We need an insulation piercing connector for the crews who build and repair low-voltage overhead lines. It taps a service branch off a bundled aluminium cable without cutting or stripping the main, which may be live. Both main and branch can be anything from 16 to 95 mm² to HD 626, in any pairing: 7 to 15.5 mm over the insulation, 4.7 to 11.5 mm over the strands. The main can only go in from the side. The branch arrives with a cut end, which also has to be kept dry. It's a 0.6/1 kV, 50 Hz line, and the joint must carry the cable's full 207 A, plus 6 kA for one second. It has to pass EN 50483-4, including the 6 kV wet test, and be fitted anywhere from -20 to +55 °C, then sit in sun and rain.

The fitter is up a pole in gloves with insulated 13 and 17 mm sockets. It must come out properly tight without a torque wrench or any judgement, with no more than 150 N on a 200 mm spanner, and it must come off again later. I don't want separate pieces to juggle. Keep it under 200 g, because it hangs on the cable, and under 150 mm in any direction as packed.

We'll make 200,000 a year. It's a cheap product, bought by the box, so cost matters a lot. We're an ordinary line-fittings maker: machining, presswork, moulding, casting and assembly in house or close by, with the usual suppliers for extrusions, forgings, headed parts, springs, fasteners, heat treatment and plating.

The designer's answer:

**Two cables that rarely match**

The hard case is 95 mm² beside 16 mm². Teeth must reach the strands in both channels at once, although one conductor is 11.5 mm thick and the other 4.7. The rest is force, sealing, and a fitter who can't measure torque.

I put two jaws on one central bolt, with a cable on each side. The alternative is a bolt per channel, which levels itself. With M6 bolts of 1 mm pitch, closing from fully open takes about 21 turns on each, 41 in all, and needs two torque-limiting heads. One M8 closes in about 17 turns. The price is that one jaw must rock.

The largest cable reaches 7.75 mm from its centre, and the bolt needs a guide round it that is 7.9 mm to each side at the cable's height. Channels 16 mm from the bolt leave about 0.3 mm between them. With teeth biting 0.5 to 0.7 mm, the jaw mouths stand 16.4 mm apart on 95 mm² and 8.8 on 16 mm². That difference of 7.6 mm over a 32 mm pitch is 13.4 degrees, so I allow 14 each way.

**Teeth that suit both ends of the range**

Each jaw carries two blades that bridge the channels, four in all. Every bridge is 2.5 mm thick and over 10 mm tall, so the four give at least 100 mm² and 2.1 A/mm² at 207 A. Two blades in one jaw would run at about 4 A/mm², above the 3.5 I allow for brass in a closed housing. At 6 kA the four see 60 A/mm², which warms the brass about 70 K in a second.

A tooth group has two pointed inner teeth 3.1 mm high and two flat-topped outer ones 4 mm high. On the largest conductor all four touch together. On the smallest, the outer pair passes beside the strands. Their lands meet the other jaw's when the mouths are 8 mm apart, which leaves the inner points 1.8 mm apart, so a thin conductor can't be cut through.

The blades are spring-hard C260 brass, tinned. They bend, because the cables push back at 16 mm out while the bolt pushes near the middle. I estimate 450 MPa against 590 proof, still to be tested.

**The force, and who decides it**

I choose 19 N·m. With a friction factor of 0.2 on M8 that gives 19,000 / (0.2 × 8) = 11.9 kN, or 5.9 kN per blade. The bolt sees 11.9 kN on 36.6 mm², 324 MPa. At the 24 N·m I expect at -20 °C that is 410, or about 540 with the thread's twist, against 640 yield for class 8.8.

The fitter turns a 13 mm hexagon until its neck breaks. A 17 mm hexagon stays behind for removal. A groove cut in a steel bolt would vary less with temperature, but needs a cutting operation on every bolt. I mould both hexagons and the neck in one shot over a plain headed bolt. The neck is 11.8 mm outside with a 7.6 mm bore. At 66 MPa in shear it yields at its skin at 18 N·m and right through at 21. The material is PBT-GF30, because damp would change a polyamide's torque.

Glass-filled polyamide must take this force at three places:

- Under the upper washer, 24 mm across, about 240 mm² is left after the bolt's slot and the coring: 50 MPa.
- Under the nut, a conical steel ring 20.5 mm across, moulded in, gives about 222 mm²: 53 MPa. The bare nut's bearing face, 12.8 mm across inside its chamfer, would have 34 mm² round the spring's 11 mm bore, or 350 MPa.
- Behind each blade, 5.9 kN on about 2.5 × 36 mm gives 66 MPa.

The blades' backs are dished 1.4 mm in the middle, which leaves at least 3.7 mm of plastic between them and the steel ring where there would be 2.6.

**Rocking, opening and staying straight**

The upper washer is hollow and lies on a dome of 25 mm radius, centred 6 mm in front of the jaw's mouth. A collar there rides on the bolt, and the bolt's slot fans out from it. A fork on the lower jaw slides between two cheeks on the upper one. They stay engaged until the mouths are about 36 mm apart.

To take the largest main from the side I open the mouths to 29.5 mm, which leaves about 17 mm between the soft saddles. The 82 mm bolt then still stands 4.7 mm past the nut. A spring of 0.8 mm stainless wire round the bolt lifts the upper jaw as the bolt is backed off. At 0.32 N/mm and 52 mm free length it gives about 5 N open and 12 N shut.

A 7 mm cable pushed against the fork lies about 4.6 mm off centre, beyond the pointed teeth. Soft ramps beside the saddles steer it back as the jaws close.

**Keeping water out**

Each jaw has one TPE seal. Its saddles stand higher than the teeth and are squashed by 37 to 44% when the teeth are home. Behind the mat, a tapered rib wedges into the trench round each blade. Its wall of 1.7 mm goes into 1.4 at the mouth of the trench. Silicone grease fills the tooth windows.

The branch's cut end goes into a TPE cap with ring lips, on a strap that snaps into the lower body. Rails on the upper body can stow it by its flange.

**Making 200,000 a year**

Both bodies are PA6-GF30 V0, injection moulded and opening along the bolt. That asks for draft, mostly 0.5 to 1 degree, coring from the hidden mouth side, and rails and notches that run with the pull. The seals and cap are moulded TPE; the cap's lips are only 0.8 mm high so that it can be stripped off its core. Blades come from a progressive die, which asks for one thickness and 0.5 mm gullet radii. Bolt, hollowed washer and nut seat are cold headed and zinc plated. I buy the ISO 4032 M8 nut and the DIN 6796 conical washer, which follows up as plastic and strands creep.

**Putting it together**

The nut seat is moulded into the lower body, and the shear head over the bolt. The nut is pressed into its socket, two blades into each body, and a greased seal over them. The cap's stud snaps in. The spring drops into the fork, the upper jaw slides on, both washers go on the dome, and the bolt is run into the nut. A press is to crush the bolt's last thread, which stands clear of the nut but is still drawn plain, and the teeth and cap are greased.

**Against the brief**

- Any pairing of 16 to 95 mm²: not yet shown. On the bites I assume, 13.4 degrees are needed and 14 available. Tilted so far, the outer lands beside the 16 mm² cable meet at about 9 mm, which stops its bite near 0.5 mm. Their outside edges must be cut back, and the bites measured on samples.
- Main from the side: met only with the jaw level, about 17 mm for a 15.5 mm cable. The open jaw doesn't level itself, so the fitter may have to tilt it. That stays open until the spring's seat levels the jaw or a longer bolt gives more room.
- 207 A: the bridges run at 2.1 A/mm²; contact resistance and heating to be tested.
- 6 kA for a second: about 70 K in the bridges; the contacts are to be tested.
- EN 50483-4 and 6 kV wet: to be tested. The lower blades are only 3.7 mm from the nut seat, which touches the nut, so the insulation depends on the plastic and seals between them. So does safety on a live main, because the bolt's end is bare; it has to be tested during tightening too.
- Cut end kept dry: to be tested. The smallest cable is gripped firmly only by the last lip.
- Tight without judgement: to be tested, and the main weak spot. I expect the neck to break at about 15 N·m at +55 °C and 24 at -20, so clamping force varies too, and cold fitting takes the blades to about 570 MPa of their 590 proof. That is too near for an estimate: the blades must be made taller, or the neck's spread cut, before release.
- 150 N on the spanner: 95 N nominal, about 120 expected at -20 °C; to be confirmed with the same samples.
- Sun and rain: to be tested. Polyamide creeps under these pressures, and the ageing test must show what force remains.
- 13 and 17 mm sockets: met, with hexagons 12.7 to 12.9 and 16.7 to 16.8 mm across flats, each about 10 mm tall.
- Removal: the 17 mm hexagon stays for it, but whether its plastic still turns the bolt after years outdoors is to be tested. The connector is not used again.
- No separate pieces: met as packed and up to fully open, and only the broken hexagon comes away in use. A plain bolt could be backed right out of the nut, about 9 turns further on, and then the jaws, spring and washers would come apart and could fall on whoever stands below. So a press stroke must crush the bolt's last thread once it is through the nut, which isn't in the model yet. With the chamfer that will take about 2 of the 4.7 mm left past the nut at fully open, so the bolt should stop about 2 turns later. The torque this stop withstands has to be tested.
- Under 200 g: met, at about 170 g, of which the bolt is about 40 and the blades another 40.
- Under 150 mm: met, 106 along the bolt and about 130 across with the cap hanging.
- 200,000 a year: moulding, presswork, cold heading and spring coiling all suit it.
- Low cost: not costed; prices for pieces, tools and assembly have yet to be worked out.

design.py (build123d, millimetres) builds the pieces and their assembly, and ends with product, the parts list, where each made piece names the folder of its shop programs. Its other words: bodies: what moves as one, the first standing still; joins: how the copies of a body hold; joints: a tree, each at 0 in the pose drawn; holds_by: the pair that keeps a setting, or hand, or load; stops: copies that meet at the end of a range; followers: pushed along until they touch; springs: their two ends; order: each copy with the way it comes from, and how far; show: about six seconds of the product at work; stands: false if it is held, hung or bolted down; comes_out: pulls right out; bends: pressed aside as the other moves; yearly: how many are made in a year; spec: the ratings, loads, sizes and flows of such a product; turn: leaves its place by turning; tools: tool points with their payload.

FILE: design.py
"""Insulation piercing connector for aerial bundled cable, 16-95 / 16-95 mm2, one bolt."""
from math import radians, tan

from build123d import *


# A jaw's own frame: X across the channels (+X the branch), Y along the cables,
# Z along the bolt, from the jaw's mouth to its back.
DRAFT = 0.7
LENGTH = 31  # along the cables
CHANNEL = 16  # bolt to cable: HD 626, 7 to 15.5 over the insulation
ROW = 10.75  # bolt to blade
GAP = 14.5  # between the mouths, as delivered
GAP_SHUT, GAP_OPEN, GAP_APART = 8, 29.5, 42  # outer teeth together, taking 95 mm2 from the side, bolt out of the nut
ROCK, PIVOT = 14, 6  # the upper jaw rocks so far for 95 beside 16 mm2, about a line this far before its mouth

# Bodies
MAIN_END, BRANCH_END = 25, 30.5  # only the upper body is longer on the branch's side
UPPER_ARCH = [(-24.8, 10.5), (2.5, 18.5), (30.3, 10)]
UPPER_FLOOR = [(-MAIN_END, 11), (0, 13.3), (BRANCH_END, 10.5)]
LOWER_ARCH = [(-24.8, 12), (0, 20), (19.5, 15.2)]
LOWER_FLOOR = [(-MAIN_END, 12.4), (0, 16), (MAIN_END, 12.4)]
EDGE_R, SHOULDER_R, RIM, LIP_R = 1.6, 2, 3, 1
GROOVE_R, GROOVE_DEPTH = 8.6, 3.2
NOTCH_W, NOTCH_PITCH, NOTCH_DROP, NOTCH_SLOPE = 4.6, 7.2, 3.6, 0.8
LABEL_X, LABEL_SIZE, LABEL_DEPTH = 14.8, (6.6, 22.5), 0.4
SOCKET_AF, SOCKET_Z, SOCKET_DRAFT, NUT_Z = 19, 24.5, 2, 17.2
HOOK_GAP, HOOK_L, HOOK_WALL, HOOK_SLOT, HOOK_H, HOOK_LIP, HOOK_PAD = 24.4, 8.5, 1.8, 2.5, 3.9, 1.1, 4
EAR_W, EAR_TIP, EAR_ROOT, EAR_H = 7, 27.5, 33.5, 12
EAR_CORE_X, EAR_CORE_D, EAR_CORE_DEPTH = 24.7, 3, 9
SEAT_Z, BORE = 19, 8.4
SEAT_R = SEAT_Z + PIVOT
FORK_L, FORK_W, FORK_H, FORK_BORE, GUIDE_PLAY = 15.6, 7.8, 21, 12, 0.4
CHEEK_L, CHEEK_TIP, CHEEK_W, CHEEK_H, COLLAR_D, COLLAR_H = 15, 12, 13.8, 16, 11.2, 2
POCKET_L, POCKET_DEPTH, WELL_L, WELL_DEPTH = 23, FORK_H - GAP_SHUT + 0.6, 17.2, CHEEK_H - GAP_SHUT + 0.6
TRENCH_GAP, TRENCH_DEPTH, TRENCH_TAPER = 1.4, 8.3, 5  # round each blade
GRIP, LEAD_IN = 0.1, 0.5  # of the press fits on blades and nut
CORE_Y, CORE_W, RELIEF_Y, RELIEF_W, CROWN_CORE = 4, 5.2, 10.8, 2.6, (4.5, 9.8)
DOME_CORE_D, DOME_CORE_PITCH, DOME_CORE_Y, DOME_CORE_Z = 2, 5, 8, 14
# Coring from the mouth as (from x, to x, depth)
UPPER_CORES = [(-22, -18.5, 6.5), (-16.5, -13.5, 10), (13.5, 16.5, 10), (18.5, 22, 9.5), (24, 28, 6)]
UPPER_RELIEFS = [(23.5, 27.5, 7)]
LOWER_CORES = [(-22, -17.5, 8), (-15.5, -10.5, 11), (10.5, 14.5, 11), (16.5, 19.5, 8)]
RAMP_ROOMS = [(-14, -8.2, 3.5), (8.2, 14, 3.5), (19, 27, 5.5)]  # for the other jaw's ramps

# Blades
BLADE_T, BLADE_H, STEM = 2.5, 11.2, 8.8
BLADE_L = 2 * CHANNEL + STEM
BLADE_BACK = [(4, 9.8), (10, BLADE_H), (18, 9), (BLADE_L / 2, 6)]  # dished, to leave a thick wall under the nut's seat
BLADE_BELLY = [(9.5, 0), (4.5, -1.8)]
TOOTH_PITCH, GULLET_W, POINT_H, INNER_TOOTH, OUTER_TOOTH, OUTER_LAND = 2.6, 1, 0.8, 3.1, GAP_SHUT / 2, 1.1

# Seals
TOWER_W, TOWER_BASE, TOWER_TIP, TOWER_H = 8.5, 15.6, 10.6, 6
SADDLE_R, SADDLE_Z, SOFT_R, BEAD_W, BEAD_H = 6, 4.2, 0.7, 5, 0.3
TAB_R, TAB_DEPTH = 6.4, 2
MAT_T, MAT_HALF, MAT_END, MAT_HOLE = 1, 13.8, 22.5, 19.4
RIB_H, SQUEEZE = 8, 0.15  # on each face of a rib's wall: 18 to 30% in all
PAD_W, PAD_BASE, PAD_TIP, PAD_H, HORN_H, HORN_W, HORN_SAG = 6.5, 15, 9, 6.2, 7.4, 1.6, 1.2
FLAP_T, FLAP_H, TONGUE_T, TONGUE_W, TONGUE_H = 1.4, 4.5, 1.2, 8.4, 8.6
FINGER_X, FINGER_BASE, FINGER_TIP, FINGER_L = 29.5, 5, 3.2, 10.5
# Ramps that carry a saddle's flank on, as (from the channel's middle, height)
RAMP_Y, RAMP_W, RAMP_FOOT, INNER_RAMP, OUTER_RAMP, RAMP_LAND = 5.2, 3, (3.4, 4.8), (7, 10.5), (9.3, 12), 0.6

# Fastener, spring and shear head
THREAD, PITCH, BOLT_L, HEX_AF, HEX_CHAMFER, NUT_H = 8, 1.25, 82, 13, 0.8, 6.8
HEAD_AF, HEAD_H, THREAD_L = 12, 10, 45  # the tall, small head takes the torque from the plastic moulded over it
WASHER_D, WASHER_BORE, WASHER_T = 24, 8.4, 2.2  # its thickness over the dome's top
DISC_D, DISC_T, DISC_H = 18, 2, 2.6  # DIN 6796 M8 conical spring washer
NUT_SEAT_D, NUT_SEAT_TOP_D, NUT_SEAT_T, NUT_SEAT_RIM = 20.5, 13.6, 3.4, 0.7
NUT_SEAT_Z = NUT_Z - NUT_SEAT_T
SPRING_D, SPRING_BORE, SPRING_FAN, SPRING_WIRE, SPRING_COILS, SPRING_FREE = 10.6, 11, 4.2, 0.8, 12, 52
SPRING_L = NUT_SEAT_Z + GAP - PIVOT
FLANGE_D, FLANGE_H, FLANGE_LIFT, REMOVAL_AF = 23, 3.7, 1, 17
RECESS = DISC_H - FLANGE_LIFT
DRIVE_AF, DRIVE_H, DRIVE_TURN, SPANNER_PLAY = 13, 10.5, 10, 0.1
NECK_Z, NECK_H, NECK_D, NECK_BORE = 15.2, 1.6, 11.8, 7.5  # 66 MPa in shear: 18 N m at its skin, 21 right through

# End cap: Y along its axis from the mouth, the strap in the XY plane
CAP_L, CAP_FLANGE_D, CAP_FLANGE_T, CAP_BASE_D, CAP_TIP_D, CAP_TIP_L = 49, 24, 2, 22, 7.2, 7
CAP_MOUTH_D, CAP_RIBS, CAP_RIB_D, CAP_LIP_PITCH = 16.5, 6, 1.8, 3
CAP_WALL, CAP_LIPS, CAP_LIP = 1, 12, 0.8
CAP_X, CAP_REACH, CAP_TILT = 3.5, 25.2, 7.5
STRAP_T, STRAP_W = 2, 2.6
STRAP = [(-22, -2.5), (-16, -8), (-9.5, -13), (-4.5, -17.5), (-2, -23)]
TAG_T, TAG_W, TAG_L = 3, 6, 8.5
STUD_X, STUD_W, STUD_L, STUD_PLAY, BARB_W, BARB_L = 29.8, 2.8, 3, 0.2, 4, 3

ON_FLOOR = (Align.CENTER, Align.CENTER, Align.MIN)
HANGING = (Align.CENTER, Align.CENTER, Align.MAX)


def turns(gap):
    """Degrees of the bolt that set the mouths so far apart."""
    return (GAP - gap) / PITCH * 360


def mirrored(half):
    return [(-x, *rest) for x, *rest in half] + half[::-1]


def under(arch):
    """The drum whose top is this arch."""
    circle = Edge.make_three_point_arc(*arch)
    with BuildPart() as drum:
        with BuildSketch(Plane.XZ):
            with Locations(circle.arc_center):
                Circle(circle.radius)
        extrude(amount=LENGTH, both=True)
    return drum.part


def grooves(length, radius=GROOVE_R, depth=GROOVE_DEPTH):
    """The two cable recesses of a jaw's mouth."""
    with BuildPart() as lenses:
        with BuildSketch(Plane.XZ):
            with GridLocations(2 * CHANNEL, 0, 2, 1), Locations((0, depth - radius)):
                Circle(radius)
            Rectangle(4 * CHANNEL, 2 * depth, align=(Align.CENTER, Align.MIN), mode=Mode.INTERSECT)
        extrude(amount=length / 2, both=True)
    return lenses.part


def blade_outline():
    """(x, y, corner radius): a bellied bridge with four teeth under each end, set round the largest conductor.

    The outer teeth cut with their inner edges. They pass beside a small conductor, and their
    lands meet those of the other jaw before the inner teeth can cut it through.
    """
    root, point = GULLET_W / 2, TOOTH_PITCH / 2
    half = [(STEM / 2, -OUTER_TOOTH, 0.3), (STEM / 2 - OUTER_LAND, -OUTER_TOOTH, 0),
            (TOOTH_PITCH + root, 0, root), (TOOTH_PITCH - root, 0, root), (1.5 * point, POINT_H - INNER_TOOTH, root),
            (point, -INNER_TOOTH, 0), (0.5 * point, POINT_H - INNER_TOOTH, root), (root, 0, root)]
    teeth = [(CHANNEL - x, y, r) for x, y, r in mirrored(half)]
    return mirrored([(x, y, 2) for x, y in BLADE_BACK] + teeth + [(CHANNEL - STEM / 2, 0, root)] + [(x, y, 8) for x, y in BLADE_BELLY])


def make_blade():
    with BuildPart() as blade:
        with BuildSketch() as outline:  # the teeth are notched to wedge edges instead of coined
            Polygon([p[:2] for p in blade_outline()], align=None)
            for x, y, r in blade_outline():
                if r:
                    fillet(outline.vertices().sort_by_distance((x, y))[0], r)
        extrude(amount=BLADE_T / 2, both=True)
    return blade.part


def blade_slots():
    """Slots that grip both blades of a jaw, whose backs bear on the floors."""
    with BuildPart() as slots:
        with BuildSketch(Plane.XZ):
            Polygon(mirrored(BLADE_BACK + [(BLADE_L / 2, 0)]), align=None)
        extrude(amount=LENGTH / 2, both=True)
        with BuildSketch(Plane.XY.offset(BLADE_H)):
            with GridLocations(0, 2 * ROW, 1, 2):
                Rectangle(2 * MAIN_END, BLADE_T - GRIP)
        extrude(amount=-BLADE_H, taper=-0.5, mode=Mode.INTERSECT)
    return slots.part


def round_blades(wall, height):
    """A wedge round each blade: a body's trench, or the seal's rib, which enters freely and then plugs it."""
    with BuildPart() as block:
        with BuildSketch():
            RectangleRounded(BLADE_L + 2 * wall, BLADE_T + 2 * wall, wall)
        extrude(amount=height, taper=TRENCH_TAPER)
        for side in (-1, 1):  # the ends slope, to leave a wall under the body's shoulders
            split(bisect_by=Plane((side * (BLADE_L / 2 - 1), 0, height), z_dir=(side, 0, 1)), keep=Keep.BOTTOM)
    return [Pos(0, y) * block.part for y in (-ROW, ROW)]


def hex_socket(depth):
    """From its floor up: the room that grips an ISO 272 hexagon of 13 across flats."""
    with BuildPart() as socket:
        for z, width in ((0, HEX_AF - GRIP), (3, HEX_AF - GRIP), (depth - LEAD_IN, HEX_AF + GRIP), (depth, HEX_AF + 2 * LEAD_IN)):
            with BuildSketch(Plane.XY.offset(z)):
                RegularPolygon(width / 2, 6, major_radius=False)
        loft(ruled=True)
    return socket.part


def trough(arch, floor):
    """The hollow between a body's two round-lipped rims."""
    crown = Edge.make_three_point_arc(*arch)
    centre = (crown.arc_center.X, 0, crown.arc_center.Y)
    r, y = crown.radius, LENGTH / 2 - RIM
    with BuildPart() as hollow:
        with BuildSketch(Plane(centre)):
            with BuildLine():
                lip = SagittaArc((r + 0.05, y + LIP_R), (r - LIP_R, y), -LIP_R / 4)
                Polyline(lip @ 1, (r - 6, y - 0.3), (r - 6, 0), (r + 1, 0), (r + 1, y + LIP_R), lip @ 0)
            make_face()
            mirror(about=Plane.XZ)
        revolve(axis=Axis(centre, (0, 1, 0)))
        add(under(floor), mode=Mode.SUBTRACT)
    return hollow.part


def coring(pockets, rows, width, draft=1):
    with BuildPart() as cores:
        for x0, x1, depth in pockets:
            with BuildSketch(Plane.XY.offset(depth)):
                with Locations([((x0 + x1) / 2, y) for y in rows]):
                    RectangleRounded(x1 - x0, width, 0.8)
            extrude(amount=-depth, taper=-draft)
    return cores.part


def ramp_rooms():
    return coring(RAMP_ROOMS, [-RAMP_Y], RAMP_W + GUIDE_PLAY, draft=3)


def over_collar():
    """The room that draws from the collar toward the upper body's back."""
    with BuildPart() as room:
        for z, longer, wider in ((COLLAR_H - PIVOT, 0.2, 0.2), (SEAT_Z + 1, 2.8, 0.65)):
            with BuildSketch(Plane.XY.offset(z)):
                Rectangle(COLLAR_D + longer, BORE + wider)
                Rectangle(CROWN_CORE[0] + longer, CROWN_CORE[1] + wider)
        loft()
    return room.part


def beam(arch, floor, branch_end, shoulders, cores):
    """What both bodies share: an arched beam with rims, notched shoulders, recesses, slots and coring."""
    with BuildPart() as body:
        with BuildSketch(Plane.XZ) as side:
            with BuildLine():
                ThreePointArc(*arch)
                Polyline(arch[2], (branch_end, 0), (-MAIN_END, 0), arch[0])
            make_face()
            fillet([v for v in side.vertices() if v.Y > 1], SHOULDER_R)
        extrude(amount=LENGTH / 2, both=True)
        with BuildSketch():
            Rectangle(4 * MAIN_END, LENGTH)
        extrude(amount=SOCKET_Z, taper=DRAFT, mode=Mode.INTERSECT)
        fillet([e for e in body.edges() if abs(e.center().Y) > ROW and e.center().Z > 1], EDGE_R)
        add(trough(arch, floor), mode=Mode.SUBTRACT)
        for x, z in shoulders:
            outward = NOTCH_SLOPE if x > 0 else -NOTCH_SLOPE
            with BuildSketch(Plane((x, 0, z - NOTCH_DROP), x_dir=(0, 1, 0), z_dir=(outward, 0, 1))):
                with GridLocations(NOTCH_PITCH, 0, 3, 1):
                    Rectangle(NOTCH_W, MAIN_END)
            extrude(amount=NOTCH_DROP + 1, taper=-3, mode=Mode.SUBTRACT)
        add(grooves(2 * LENGTH), mode=Mode.SUBTRACT)
        add([blade_slots(), *round_blades(TRENCH_GAP, TRENCH_DEPTH)], mode=Mode.SUBTRACT)
        add([coring(cores, (-CORE_Y, CORE_Y), CORE_W), ramp_rooms()], mode=Mode.SUBTRACT)
    return body.part


def make_upper_body():
    with BuildSketch() as hooks:  # they stow the end cap by its flange
        x = HOOK_GAP / 2
        Polygon((x - HOOK_PAD, -1), (x + HOOK_WALL, -1), (x + HOOK_WALL, HOOK_H), (x - HOOK_LIP, HOOK_H),
                (x - HOOK_LIP, HOOK_SLOT), (x, HOOK_SLOT), (x, 0.3), (x - HOOK_PAD, 0.3), align=None)
        fillet(hooks.vertices().group_by(Axis.Y)[-1], 0.9)
        mirror(about=Plane.YZ)
    with BuildPart() as seat:  # a dome about the pivot, so that the jaw rocks under the washer
        with Locations((0, 0, -PIVOT)):
            Sphere(SEAT_R)
        with Locations((0, 0, BLADE_H)):
            Box(2 * SEAT_R, LENGTH - 1.5 * RIM, SEAT_R, align=ON_FLOOR, mode=Mode.INTERSECT)
    with BuildPart() as pocket:  # the fork enters and rocks here, astride the collar
        with BuildSketch(Plane.XY.offset(POCKET_DEPTH)):
            RectangleRounded(POCKET_L, FORK_W + GUIDE_PLAY, 1)
        extrude(amount=-POCKET_DEPTH - CHEEK_H, taper=-0.5)
        with BuildSketch(Plane.XY.offset(-PIVOT)):
            Circle(COLLAR_D / 2)
        extrude(amount=COLLAR_H, taper=-0.5, mode=Mode.SUBTRACT)
    with BuildPart() as body:
        add(beam(UPPER_ARCH, UPPER_FLOOR, BRANCH_END, UPPER_ARCH[::2], UPPER_CORES))
        add(coring(UPPER_RELIEFS, (-RELIEF_Y, RELIEF_Y), RELIEF_W), mode=Mode.SUBTRACT)
        with BuildSketch(Plane((CHANNEL, LENGTH / 2, 0))):
            add(hooks.sketch)
        extrude(amount=HOOK_L, taper=DRAFT)
        add(seat.part)
        for z, length, width in ((0, CHEEK_L, CHEEK_W), (-CHEEK_H, CHEEK_TIP, CHEEK_W - 0.3)):
            with BuildSketch(Plane.XY.offset(z)):  # two tapered cheeks slide on the fork's sides
                Rectangle(length, width)
        loft()
        add(pocket.part, mode=Mode.SUBTRACT)
        for z, fan, width in ((-PIVOT, 0.1, SPRING_BORE), (-CHEEK_H, SPRING_FAN, SPRING_BORE + 0.2)):
            with BuildSketch(Plane.XY.offset(z)):  # the spring's seat fans out, so that the cheeks rock past its coils
                SlotCenterToCenter(fan, width)
        loft(mode=Mode.SUBTRACT)
        for z, width in ((-PIVOT, BORE), (SEAT_Z, BORE + 0.5)):  # the bolt's slot fans out from the collar
            with BuildSketch(Plane.XY.offset(z)):
                SlotCenterToCenter(2 * (z + PIVOT) * tan(radians(ROCK)) + 0.1, width)
        loft(mode=Mode.SUBTRACT)
        add(over_collar(), mode=Mode.SUBTRACT)
        with BuildSketch(Plane.XY.offset(DOME_CORE_Z)):  # coring under the washer
            with GridLocations(DOME_CORE_PITCH, 2 * DOME_CORE_Y, 3, 2):
                Circle(DOME_CORE_D / 2)
        extrude(amount=SEAT_Z - DOME_CORE_Z, taper=-1, mode=Mode.SUBTRACT)
    return body.part


def lower_moulding():
    """The lower body as its mould shapes it, before the nut's seat takes its room."""
    with BuildPart() as labels:  # sunk fields for the ratings
        with BuildSketch():
            with GridLocations(2 * LABEL_X, 0, 2, 1):
                RectangleRounded(*LABEL_SIZE, 1.5)
        extrude(amount=SOCKET_Z)
        add(under([(x, z - LABEL_DEPTH) for x, z in LOWER_FLOOR]), mode=Mode.SUBTRACT)
    with BuildPart() as body:
        add(beam(LOWER_ARCH, LOWER_FLOOR, MAIN_END, LOWER_ARCH[:1], LOWER_CORES))
        with BuildSketch(Plane.XY.offset(SOCKET_Z)) as socket:
            RegularPolygon(SOCKET_AF / 2, 6, major_radius=False)
            fillet(socket.vertices(), 1)
        extrude(amount=NUT_SEAT_Z - SOCKET_Z, taper=-SOCKET_DRAFT)
        fillet([e for e in body.edges(Select.NEW) if e.center().Z < NUT_Z], 1)
        add(labels.part, mode=Mode.SUBTRACT)
        add(Pos(0, 0, NUT_Z) * hex_socket(SOCKET_Z - NUT_Z), mode=Mode.SUBTRACT)  # ISO 4032 M8 nut
        for z, x0, x1, width in ((0, MAIN_END - 2, EAR_ROOT, EAR_W), (EAR_H, MAIN_END - 6, EAR_TIP, EAR_W - 0.4)):
            with BuildSketch(Plane(((x0 + x1) / 2, 0, z))):  # ear for the strap
                RectangleRounded(x1 - x0, width, 0.6)
        loft()
        with BuildSketch(Plane((EAR_CORE_X, 0, 0))):
            Circle(EAR_CORE_D / 2)
        extrude(amount=EAR_CORE_DEPTH, taper=1, mode=Mode.SUBTRACT)
        with Locations((STUD_X, 0, 0)):  # the strap's stud snaps through here
            Box(STUD_W + STUD_PLAY, STUD_W + STUD_PLAY, STUD_L, align=ON_FLOOR, mode=Mode.SUBTRACT)
        with BuildSketch(Plane((STUD_X + BARB_W / 2, 0, STUD_L))):
            Rectangle(2 * BARB_W + STUD_PLAY, STUD_W + 3 * STUD_PLAY)
        extrude(amount=EAR_H, taper=-DRAFT, mode=Mode.SUBTRACT)
        with BuildSketch(Plane.XY.offset(WELL_DEPTH)):  # wells for the upper jaw's cheeks
            RectangleRounded(WELL_L, CHEEK_W + GUIDE_PLAY, 0.5)
            Rectangle(WELL_L, FORK_W + 0.6, mode=Mode.SUBTRACT)
        extrude(amount=-WELL_DEPTH, taper=-0.5, mode=Mode.SUBTRACT)
        with BuildSketch(Plane.XY.offset(-FORK_H)):  # a fork guides the upper jaw and keeps the cables off the bolt
            Rectangle(FORK_L, FORK_W)
        extrude(amount=FORK_H, taper=-0.5)
        chamfer(body.edges().group_by(Axis.Z)[0], 0.8)
        for z, diameter in ((WELL_DEPTH, FORK_BORE), (NUT_SEAT_Z, SPRING_BORE)):
            with BuildSketch(Plane.XY.offset(z)):
                Circle(diameter / 2)
            extrude(amount=-z - FORK_H, taper=-0.5, mode=Mode.SUBTRACT)
        with Locations((0, 0, NUT_Z)):  # the seat's bore and top stay bare
            Cylinder(HEX_AF / 2 - GRIP, NUT_SEAT_T, align=HANGING, mode=Mode.SUBTRACT)
    return body.part


def make_lower_body():
    return lower_moulding() - Pos(0, 0, NUT_SEAT_Z) * make_nut_seat()


def wedge(base, tip, height, x=0):
    with BuildSketch() as outline:
        Polygon((x - base / 2, 0), (x - tip / 2, -height), (x + tip / 2, -height), (x + base / 2, 0), align=None)
    return outline.sketch


def posts(outline, width, inset=0):
    """A soft block over each blade, drafted and rounded, from its outline across the cables."""
    with BuildPart() as post:
        with BuildSketch(Plane.XZ):
            add(outline)
        extrude(amount=width / 2, both=True)
        with BuildSketch():
            Rectangle(4 * MAIN_END, width)
        extrude(amount=-GAP, taper=DRAFT, mode=Mode.INTERSECT)
        fillet([e for e in post.edges() if abs(e.center().Y) > width / 4 and e.center().Z < -0.1], min(SOFT_R, width / 3))
    y = ROW + (TOWER_W - width) / 2 - inset
    return [Pos(0, -y) * post.part, Pos(0, y) * post.part]


def slits():
    """A seal's pockets for the blades, which run on as windows for the teeth, as moulded: they stretch over the blades."""
    width, top = BLADE_T - 2 * SQUEEZE, TOWER_H + BEAD_H / 2
    outer, inner = BLADE_L / 2 - SQUEEZE, CHANNEL - STEM / 2 + SQUEEZE
    with BuildPart() as slit:
        with BuildSketch(Plane.XZ):
            Polygon(mirrored([(outer, RIB_H), (outer, -top), (inner, -top), (inner, -LEAD_IN), (inner - LEAD_IN, 0), *BLADE_BELLY]), align=None)
        extrude(amount=width / 2, both=True)
        for z, flare in ((RIB_H - 1.5, 0), (RIB_H, 0.7)):  # leads the blade in
            with BuildSketch(Plane.XY.offset(z)):
                Rectangle(2 * outer + flare, width + flare)
        loft()
    return [Pos(0, y) * slit.part for y in (-ROW, ROW)]


def ramps():
    """Beside the towers they steer a thin cable into its saddle as the jaws close."""
    with BuildPart() as ramp:
        with BuildSketch(Plane.XZ):
            for middle, side, (reach, height) in ((-CHANNEL, 1, INNER_RAMP), (CHANNEL, -1, INNER_RAMP), (CHANNEL, 1, OUTER_RAMP)):
                corners = [(RAMP_FOOT[0] - 1, 0), RAMP_FOOT, (reach, height), (reach + RAMP_LAND, height), (reach + RAMP_LAND + 0.2, 0)]
                Polygon([(middle + side * x, -z) for x, z in corners][::side], align=None)
        extrude(amount=LENGTH / 2, both=True)
        with BuildSketch(Plane.YZ):  # the tips lean away from the other jaw's towers
            near, far = RAMP_Y - RAMP_W / 2, RAMP_Y + RAMP_W / 2
            Polygon((near, 0), (near + 0.3, -GAP), (far - 1, -GAP), (far - 0.05, -RAMP_FOOT[1]), (far, 0), align=None)
        extrude(amount=BRANCH_END, both=True, mode=Mode.INTERSECT)
    return ramp.part


def seal(extras, branch_end):
    """A mat with four saddle towers round the teeth; behind it, tabs in the recesses and a rib round each blade."""
    with BuildSketch() as tower:
        add(wedge(TOWER_BASE, TOWER_TIP, TOWER_H))
        with Locations((0, -SADDLE_Z - SADDLE_R)):
            Circle(SADDLE_R, mode=Mode.SUBTRACT)
        fillet(tower.vertices().group_by(Axis.Y)[0], SOFT_R + 0.05)
    with BuildPart() as bead:  # a raised frame round each window
        with BuildSketch(Plane.XZ):
            Rectangle(TOWER_TIP - 0.6, TOWER_H + BEAD_H / 2, align=(Align.CENTER, Align.MAX))
            with Locations((0, -SADDLE_Z - SADDLE_R)):
                Circle(SADDLE_R - BEAD_H, mode=Mode.SUBTRACT)
        extrude(amount=BEAD_W / 2, both=True)
    with BuildPart() as mat:
        with BuildSketch():
            with Locations(((branch_end - MAT_END) / 2, 0)):
                RectangleRounded(branch_end + MAT_END, 2 * MAT_HALF, 1)
            RectangleRounded(MAT_HOLE, CHEEK_W + 1, 1, mode=Mode.SUBTRACT)
            for x0, x1, _ in RAMP_ROOMS:
                with Locations(((x0 + x1) / 2, -RAMP_Y)):
                    Rectangle(x1 - x0, RAMP_W + GUIDE_PLAY, mode=Mode.SUBTRACT)
        extrude(amount=-MAT_T)
        with BuildSketch(Plane.XZ.offset(-ROW), Plane.XZ.offset(ROW)):  # over each blade's belly
            Polygon(mirrored([BLADE_BELLY[0]] + [(x, z - MAT_T) for x, z in BLADE_BELLY]), align=None)
        extrude(amount=MAT_HALF - ROW, both=True)
        with GridLocations(2 * CHANNEL, 0, 2, 1):
            add(posts(tower.sketch, TOWER_W))
        with GridLocations(2 * CHANNEL, 2 * ROW, 2, 2):
            add(bead.part)
        add([*extras, ramps()])
        add(grooves(2 * ROW + TOWER_W - 0.4, TAB_R, TAB_DEPTH))
        add(round_blades(TRENCH_GAP + SQUEEZE, RIB_H))
        add(slits(), mode=Mode.SUBTRACT)
    return mat.part


def make_upper_seal():
    with BuildSketch() as pad:  # covers the blade between the channels
        with BuildLine():
            x = PAD_TIP / 2
            side = Polyline(mirrored([(x - HORN_W, -HORN_H), (x, -HORN_H), (x, -PAD_H), (PAD_BASE / 2, 0)]))
            SagittaArc(side @ 1, side @ 0, -HORN_SAG)
        make_face()
    tongues = posts(wedge(TONGUE_W, TONGUE_W - 0.6, TONGUE_H), TONGUE_T, FLAP_T + 0.2)  # slide in behind the lower seal's flaps, and bend
    fingers = posts(wedge(FINGER_BASE, FINGER_TIP, FINGER_L, FINGER_X), PAD_W)  # keep the branch in its channel
    return seal(posts(pad.sketch, PAD_W) + tongues + fingers, FINGER_X + 1)


def make_lower_seal():
    return seal(posts(wedge(PAD_BASE, PAD_TIP, FLAP_H), FLAP_T), MAT_END)


def neck_groove(reach):
    """The ring between the two hexagons, whose round root breaks."""
    r, flat = (NECK_D + NECK_H) / 2, REMOVAL_AF / 2
    with BuildPart() as groove:
        with BuildSketch(Plane.XZ.shift_origin((0, 0, NECK_Z))):
            Polygon((r, 0), (r, NECK_H / 2), (flat, NECK_H / 2 + 0.3), (flat + 2, NECK_H), (reach, NECK_H), (reach, 0), align=None)
            mirror(about=Plane.XZ)
            with Locations((r, 0)):
                Circle(NECK_H / 2)
        revolve(axis=Axis.Z)
    return groove.part


def head_hollow():
    """The shear head's recess for the conical washer."""
    with BuildPart() as hollow:
        with BuildSketch():
            Circle(DISC_D / 2 + GUIDE_PLAY)
        extrude(amount=RECESS + 0.1, taper=3)  # the bolt's bearing face stands proud
    return hollow.part


def head_moulding():
    """The shear head as its mould shapes it, before the bolt's head takes its room."""
    with BuildPart() as head:
        with BuildSketch():
            Circle(FLANGE_D / 2)
        extrude(amount=FLANGE_H, taper=0.5)
        with BuildSketch() as removal:  # ISO 272, 17 across flats
            RegularPolygon((REMOVAL_AF - SPANNER_PLAY) / 2, 6, major_radius=False)
            fillet(removal.vertices(), 0.5)
        extrude(amount=NECK_Z, taper=0.5)
        with BuildSketch(Plane.XY.offset(NECK_Z)) as drive:  # ISO 272, 13 across flats
            RegularPolygon((DRIVE_AF - SPANNER_PLAY) / 2, 6, major_radius=False, rotation=DRIVE_TURN)
            fillet(drive.vertices(), 0.5)
        extrude(amount=DRIVE_H, taper=0.5)
        chamfer(head.edges().group_by(Axis.Z)[-1], 0.3)
        add(neck_groove(REMOVAL_AF), mode=Mode.SUBTRACT)
        add(head_hollow(), mode=Mode.SUBTRACT)
        with BuildSketch(Plane.XY.offset(HEAD_H)):  # the bore sets the neck's section
            Circle(NECK_BORE / 2)
        extrude(amount=NECK_Z + DRIVE_H, taper=-0.5, mode=Mode.SUBTRACT)
    return head.part


def make_shear_head():
    return head_moulding() - Pos(0, 0, RECESS) * make_bolt()


def cap_bore():
    """Parallel for the largest cable, then a thin-walled cone that stretches; ring lips grip each size."""
    neck, end = CAP_L - CAP_TIP_L, CAP_L - 2 * CAP_WALL
    slope, narrow = (CAP_BASE_D - CAP_TIP_D) / 2 / (neck - CAP_FLANGE_T), CAP_TIP_D / 2 - CAP_WALL
    lip = [(0, -1), (CAP_LIP, 0), (CAP_LIP, 0.4), (0, 1.1)]
    steps = [(0, 0), *[(dr, (k + 1) * CAP_LIP_PITCH + dy) for k in range(CAP_LIPS) for dr, dy in lip], (0, neck)]
    wall = [(min(CAP_MOUTH_D / 2, narrow + (neck - y) * slope) - dr, y) for dr, y in steps]
    with BuildPart() as bore:
        with BuildSketch():
            Polygon((0, 0), *wall, (narrow - 0.5, end), (0, end), align=None)
        revolve(axis=Axis.Y)
    return bore.part


def make_end_cap():
    neck = CAP_L - CAP_TIP_L
    anchor = Vector(-CAP_X, -CAP_REACH, 0)
    with BuildPart() as cap:
        with BuildSketch() as wall:
            Polygon((0, 0), (CAP_FLANGE_D / 2, 0), (CAP_FLANGE_D / 2, CAP_FLANGE_T), (CAP_BASE_D / 2, CAP_FLANGE_T),
                    (CAP_TIP_D / 2, neck), (CAP_TIP_D / 2 - 0.2, CAP_L), (0, CAP_L), align=None)
            fillet(wall.vertices().group_by(Axis.Y)[-1].sort_by(Axis.X)[-1], 1)
        revolve(axis=Axis.Y)
        for k in range(CAP_RIBS):
            for r, y in ((CAP_BASE_D / 2 - 0.2, 1), (CAP_TIP_D / 2 - 0.8, neck + 2)):
                with BuildSketch(Rot(0, 360 * (k + 0.5) / CAP_RIBS, 0) * Pos(r, y) * Plane.XZ.location):
                    Circle(CAP_RIB_D / 2)
            loft()
        with BuildSketch():  # the strap is moulded in the curve in which it lies
            with BuildLine():
                Line((1 - CAP_FLANGE_D / 2, CAP_FLANGE_T / 2), STRAP[0])
                Spline(STRAP)
            trace(line_width=STRAP_T)
            with Locations(STRAP[0]):
                Circle(STRAP_T / 2 + 0.1)
        extrude(amount=STRAP_W / 2, both=True)
        with BuildSketch(Plane(anchor, x_dir=(0, 1, 0), z_dir=(1, 0, 0))):
            with Locations(((TAG_L - TAG_W) / 2, 0)):
                SlotOverall(TAG_L, TAG_W)
        extrude(amount=TAG_T)
        with BuildSketch(Plane(anchor, x_dir=(0, 1, 0), z_dir=(0, 0, 1))):  # square stud with two barbs
            Polygon(mirrored([(STUD_W / 2, 0), (STUD_W / 2, STUD_L), (BARB_W / 2, STUD_L), (BARB_W / 2, STUD_L + 0.5),
                              (STUD_W / 3, STUD_L + BARB_L)]), align=None)
        extrude(amount=STUD_W / 2, both=True)
        add(cap_bore(), mode=Mode.SUBTRACT)
    return cap.part


def hexagon(flats, height):
    """An M8 hexagon with both ends chamfered at 30 degrees."""
    r = flats / 2
    with BuildPart() as blank:
        with BuildSketch():
            RegularPolygon(r, 6, major_radius=False)
        extrude(amount=height)
        with BuildSketch(Plane.XZ):
            Polygon((0, 0), (r - 0.1, 0), (r + 1.3, HEX_CHAMFER), (r + 1.3, height - HEX_CHAMFER), (r - 0.1, height), (0, height), align=None)
        revolve(axis=Axis.Z, mode=Mode.INTERSECT)
    return blank.part


def make_bolt():
    with BuildPart() as bolt:
        Cylinder(THREAD / 2, BOLT_L, align=HANGING)
        chamfer(bolt.edges().sort_by(Axis.Z)[0], PITCH / 2)
        add(hexagon(HEAD_AF, HEAD_H))
    return bolt.part


def make_nut():
    with BuildPart() as nut:
        add(hexagon(HEX_AF, NUT_H))
        Hole(THREAD / 2)
    return nut.part


def make_spring():
    with BuildPart() as spring:  # opens the jaws
        Cylinder(SPRING_D / 2, SPRING_L, align=ON_FLOOR)
        Hole(SPRING_D / 2 - SPRING_WIRE)
    return spring.part


def washer_section():
    with BuildSketch() as section:
        with Locations((WASHER_BORE / 2, WASHER_T)):
            Rectangle((WASHER_D - WASHER_BORE) / 2, 3 * WASHER_T, align=(Align.MIN, Align.MAX))
        with Locations((0, -SEAT_R)):  # hollow underneath, to lie on the dome
            Circle(SEAT_R, mode=Mode.SUBTRACT)
        fillet(section.vertices().group_by(Axis.X)[-1], 0.2)
    return section.sketch


def nut_seat_section():
    with BuildSketch() as section:  # spreads the nut's load out to the blades
        Polygon((WASHER_BORE / 2, 0), (NUT_SEAT_D / 2, 0), (NUT_SEAT_D / 2, NUT_SEAT_RIM), (NUT_SEAT_TOP_D / 2, NUT_SEAT_T),
                (WASHER_BORE / 2, NUT_SEAT_T), align=None)
        fillet(section.vertices().group_by(Axis.X)[-1], 0.2)
    return section.sketch


def ring(section):
    with BuildPart() as turned:
        with BuildSketch(Plane.XZ):
            add(section)
        revolve(axis=Axis.Z)
    return turned.part


def make_washer():
    return ring(washer_section())


def make_nut_seat():
    return ring(nut_seat_section())


def make_conical_washer():
    bore, rim = WASHER_BORE / 2, DISC_D / 2
    with BuildSketch() as section:  # follows up as the plastic and the conductors creep
        Polygon((bore, DISC_H - DISC_T), (rim - 0.5, 0), (rim, 0), (rim, DISC_T), (bore + 0.5, DISC_H), (bore, DISC_H), align=None)
    return ring(section.sketch)


AXIS_Z = LENGTH / 2
upper = Plane((GAP, 0, AXIS_Z), x_dir=(0, 1, 0), z_dir=(1, 0, 0)).location
lower = Plane((0, 0, AXIS_Z), x_dir=(0, 1, 0), z_dir=(-1, 0, 0)).location
on_washer = upper * Pos(0, 0, SEAT_Z + WASHER_T) * Rot(0, 0, 30)
cap_mouth = Pos(CAP_X, STUD_X, AXIS_Z) * Rot(-CAP_TILT, 0, 0) * Pos(0, CAP_REACH, 0)

if __name__ == "__main__":
    blade = make_blade()
    assembly = Compound(children=[
        upper * make_upper_body(),  # Upper body-1
        lower * make_lower_body(),  # Lower body-1
        *[jaw * Pos(0, y, 0) * Rot(90, 0, 0) * blade for jaw in (upper, lower) for y in (-ROW, ROW)],  # Blade
        upper * make_upper_seal(),  # Upper seal-1
        lower * make_lower_seal(),  # Lower seal-1
        cap_mouth * make_end_cap(),  # End cap-1
        upper * Pos(0, 0, -PIVOT - SPRING_L) * make_spring(),  # Spring-1
        on_washer * Pos(0, 0, DISC_H) * make_bolt(),  # Bolt-1
        on_washer * Pos(0, 0, FLANGE_LIFT) * make_shear_head(),  # Shear head-1
        on_washer * make_conical_washer(),  # Conical washer-1
        upper * Pos(0, 0, SEAT_Z) * make_washer(),  # Washer-1
        lower * Pos(0, 0, NUT_Z) * make_nut(),  # Nut-1
        lower * Pos(0, 0, NUT_SEAT_Z) * make_nut_seat(),  # Nut seat-1
    ])

TORQUE = 19  # N m at which the neck shears
CLAMP = TORQUE * 1000 / (0.2 * THREAD)  # N in the bolt

product = {
    "name": "Insulation piercing connector",
    "yearly": 200000,
    "pieces": {
        "Upper body": {"folder": "upper_body", "material": "PA6-GF30 V0", "finish": "black plastic"},
        "Lower body": {"folder": "lower_body", "material": "PA6-GF30 V0", "finish": "black plastic"},
        "Blade": {"folder": "blade", "material": "brass C260", "finish": "tin"},  # spring-hard strip, 590 MPa proof
        "Upper seal": {"folder": "upper_seal", "material": "TPE", "finish": "black rubber"},
        "Lower seal": {"folder": "lower_seal", "material": "TPE", "finish": "black rubber"},
        "End cap": {"folder": "end_cap", "material": "TPE", "finish": "black rubber"},
        "Shear head": {"folder": "shear_head", "material": "PBT-GF30", "finish": "black plastic"},  # damp does not change its torque
        "Spring": {"folder": "spring", "material": "stainless steel 304", "finish": "stainless steel"},
        "Washer": {"folder": "washer", "material": "cold-heading steel C10C", "finish": "zinc steel"},
        "Nut seat": {"folder": "nut_seat", "material": "cold-heading steel C10C", "finish": "zinc steel"},
        "Bolt": {"folder": "bolt", "material": "bolt steel 23MnB4", "finish": "zinc steel",  # class 8.8
                 "threads": [{"male": True, "d": THREAD, "pitch": PITCH, "from": [0, 0, -BOLT_L], "to": [0, 0, THREAD_L - BOLT_L]}]},
        "Nut": {"bought": "ISO4032 M8", "finish": "zinc steel"},  # class 8
        "Conical washer": {"bought": "conical spring washer DIN 6796 M8, zinc flake", "material": "spring steel", "finish": "zinc steel", "grams": 3},
    },
    "bodies": {
        # The cap hangs on its soft strap, and is pushed over the branch's end by hand
        "lower jaw": ["Lower body-1", "Blade-3", "Blade-4", "Lower seal-1", "Nut-1", "Nut seat-1", "End cap-1", "Spring-1"],
        "upper jaw": ["Upper body-1", "Blade-1", "Blade-2", "Upper seal-1"],
        # The washers are loose and need not turn with the bolt; the 13 hexagon breaks off at TORQUE
        "bolt": ["Bolt-1", "Shear head-1", "Conical washer-1", "Washer-1"],
    },
    "joins": [
        *[[f"Blade-{k}", f"{jaw} {piece}-1", "press"]
          for k, jaw in enumerate(["Upper", "Upper", "Lower", "Lower"], 1) for piece in ("body", "seal")],
        ["Upper seal-1", "Upper body-1", "press"],
        ["Lower seal-1", "Lower body-1", "press"],
        ["Lower body-1", "Nut seat-1", "overmould"],
        ["Nut-1", "Lower body-1", "press"],
        ["Shear head-1", "Bolt-1", "overmould"],
        ["End cap-1", "Lower body-1", "snap"],
    ],
    "joints": [
        {"name": "tighten", "type": "screw", "on": "lower jaw", "moves": "bolt", "at": [0, 0, AXIS_Z], "axis": [-1, 0, 0],
         "pitch": PITCH, "range": [turns(GAP_APART), turns(GAP_SHUT)], "comes_out": True},
        # The cables set the rock; the whole of it is there only while one channel holds the largest cable
        {"name": "clamp", "type": "turn-slide", "on": "lower jaw", "moves": "upper jaw", "at": [GAP - PIVOT, 0, AXIS_Z],
         "axis": [-1, 0, 0], "about": [0, 0, 1], "range": {"slide": [GAP - GAP_APART, GAP - GAP_SHUT], "turn": [-ROCK, ROCK]},
         "comes_out": True, "holds_by": "load"},
    ],
    "followers": [{"joint": "clamp.slide", "between": ["Upper body-1", "Washer-1"], "toward": -1}],
    "bends": [["Lower seal-1", "Upper seal-1"]],  # on the smallest cables the soft tips and flaps meet and give way
    "springs": [{"copy": "Spring-1", "from": ["lower jaw", [-NUT_SEAT_Z, 0, AXIS_Z]], "to": ["upper jaw", [GAP - PIVOT, 0, AXIS_Z]]}],
    "stops": [{"joint": "clamp.slide", "at": GAP - GAP_SHUT, "between": ["Blade-1", "Blade-4"]}],
    "order": [  # the teeth and the cap are greased before packing, and the grease is left out
        # The nut's seat is laid in the mould, and the body is shot round it
        {"put": ["Nut seat-1"]},
        {"put": ["Lower body-1"], "from": [1, 0, 0], "travel": 15},
        {"put": ["Nut-1"], "from": [-1, 0, 0], "travel": 10},
        {"put": ["Blade-3", "Blade-4"], "from": [1, 0, 0], "travel": 30},
        {"put": ["Lower seal-1"], "from": [1, 0, 0], "travel": 35},
        {"put": ["End cap-1"], "from": [1, 0, 0], "travel": 40},
        {"put": ["Spring-1"], "from": [1, 0, 0], "travel": 40},
        {"group": "upper jaw", "steps": [
            {"put": ["Upper body-1"]},
            {"put": ["Blade-1", "Blade-2"], "from": [-1, 0, 0], "travel": 40},
            {"put": ["Upper seal-1"], "from": [-1, 0, 0], "travel": 30},
        ]},
        {"put": ["@upper jaw"], "from": [1, 0, 0], "travel": 45},
        {"put": ["Washer-1"], "from": [1, 0, 0], "travel": 10},
        {"put": ["Conical washer-1"], "from": [1, 0, 0], "travel": 10},
        {"group": "bolt", "steps": [{"put": ["Bolt-1"]}, {"put": ["Shear head-1"], "from": [1, 0, 0], "travel": 15}]},
        {"put": ["@bolt"], "from": [1, 0, 0], "travel": 90},
    ],
    "show": [
        {"move": {"tighten": turns(GAP_OPEN)}, "seconds": 2},
        {"move": {"tighten": turns(GAP_SHUT)}, "seconds": 2.5},
        {"move": {"tighten": 0}, "seconds": 0.7},
        {"move": {"clamp.turn": ROCK}, "seconds": 0.6},
        {"move": {"clamp.turn": 0}, "seconds": 0.6},
    ],
    "stands": False,
    "spec": {
        "volts": 1000, "amps": 207, "hz": 50, "ka": 6, "watts_lost": 4, "grams": 170,
        "use": "outdoor", "celsius": [-20, 55],
        "mates": [["Shear head-1", "hexagon 13"], ["Shear head-1", "hexagon 17"],
                  *[[copy, "cable 16 to 95 mm2"] for copy in ("Upper seal-1", "Lower seal-1", "End cap-1")]],
        "swap": {"pull": [0, 1, 0], "grip": "Upper body-1", "release": "tighten", "live": True, "tools": True},
        "loads": [{"joint": "tighten", "newton_metres": TORQUE},
                  *[{"on": copy, "newtons": CLAMP / 4, "way": [way, 0, 0], "at": [x, y, AXIS_Z + z]}
                    for copy, x, way, z in (("Blade-1", GAP, 1, -ROW), ("Blade-2", GAP, 1, ROW), ("Blade-3", 0, -1, ROW), ("Blade-4", 0, -1, -ROW))
                    for y in (-CHANNEL, CHANNEL)]],
    },
}
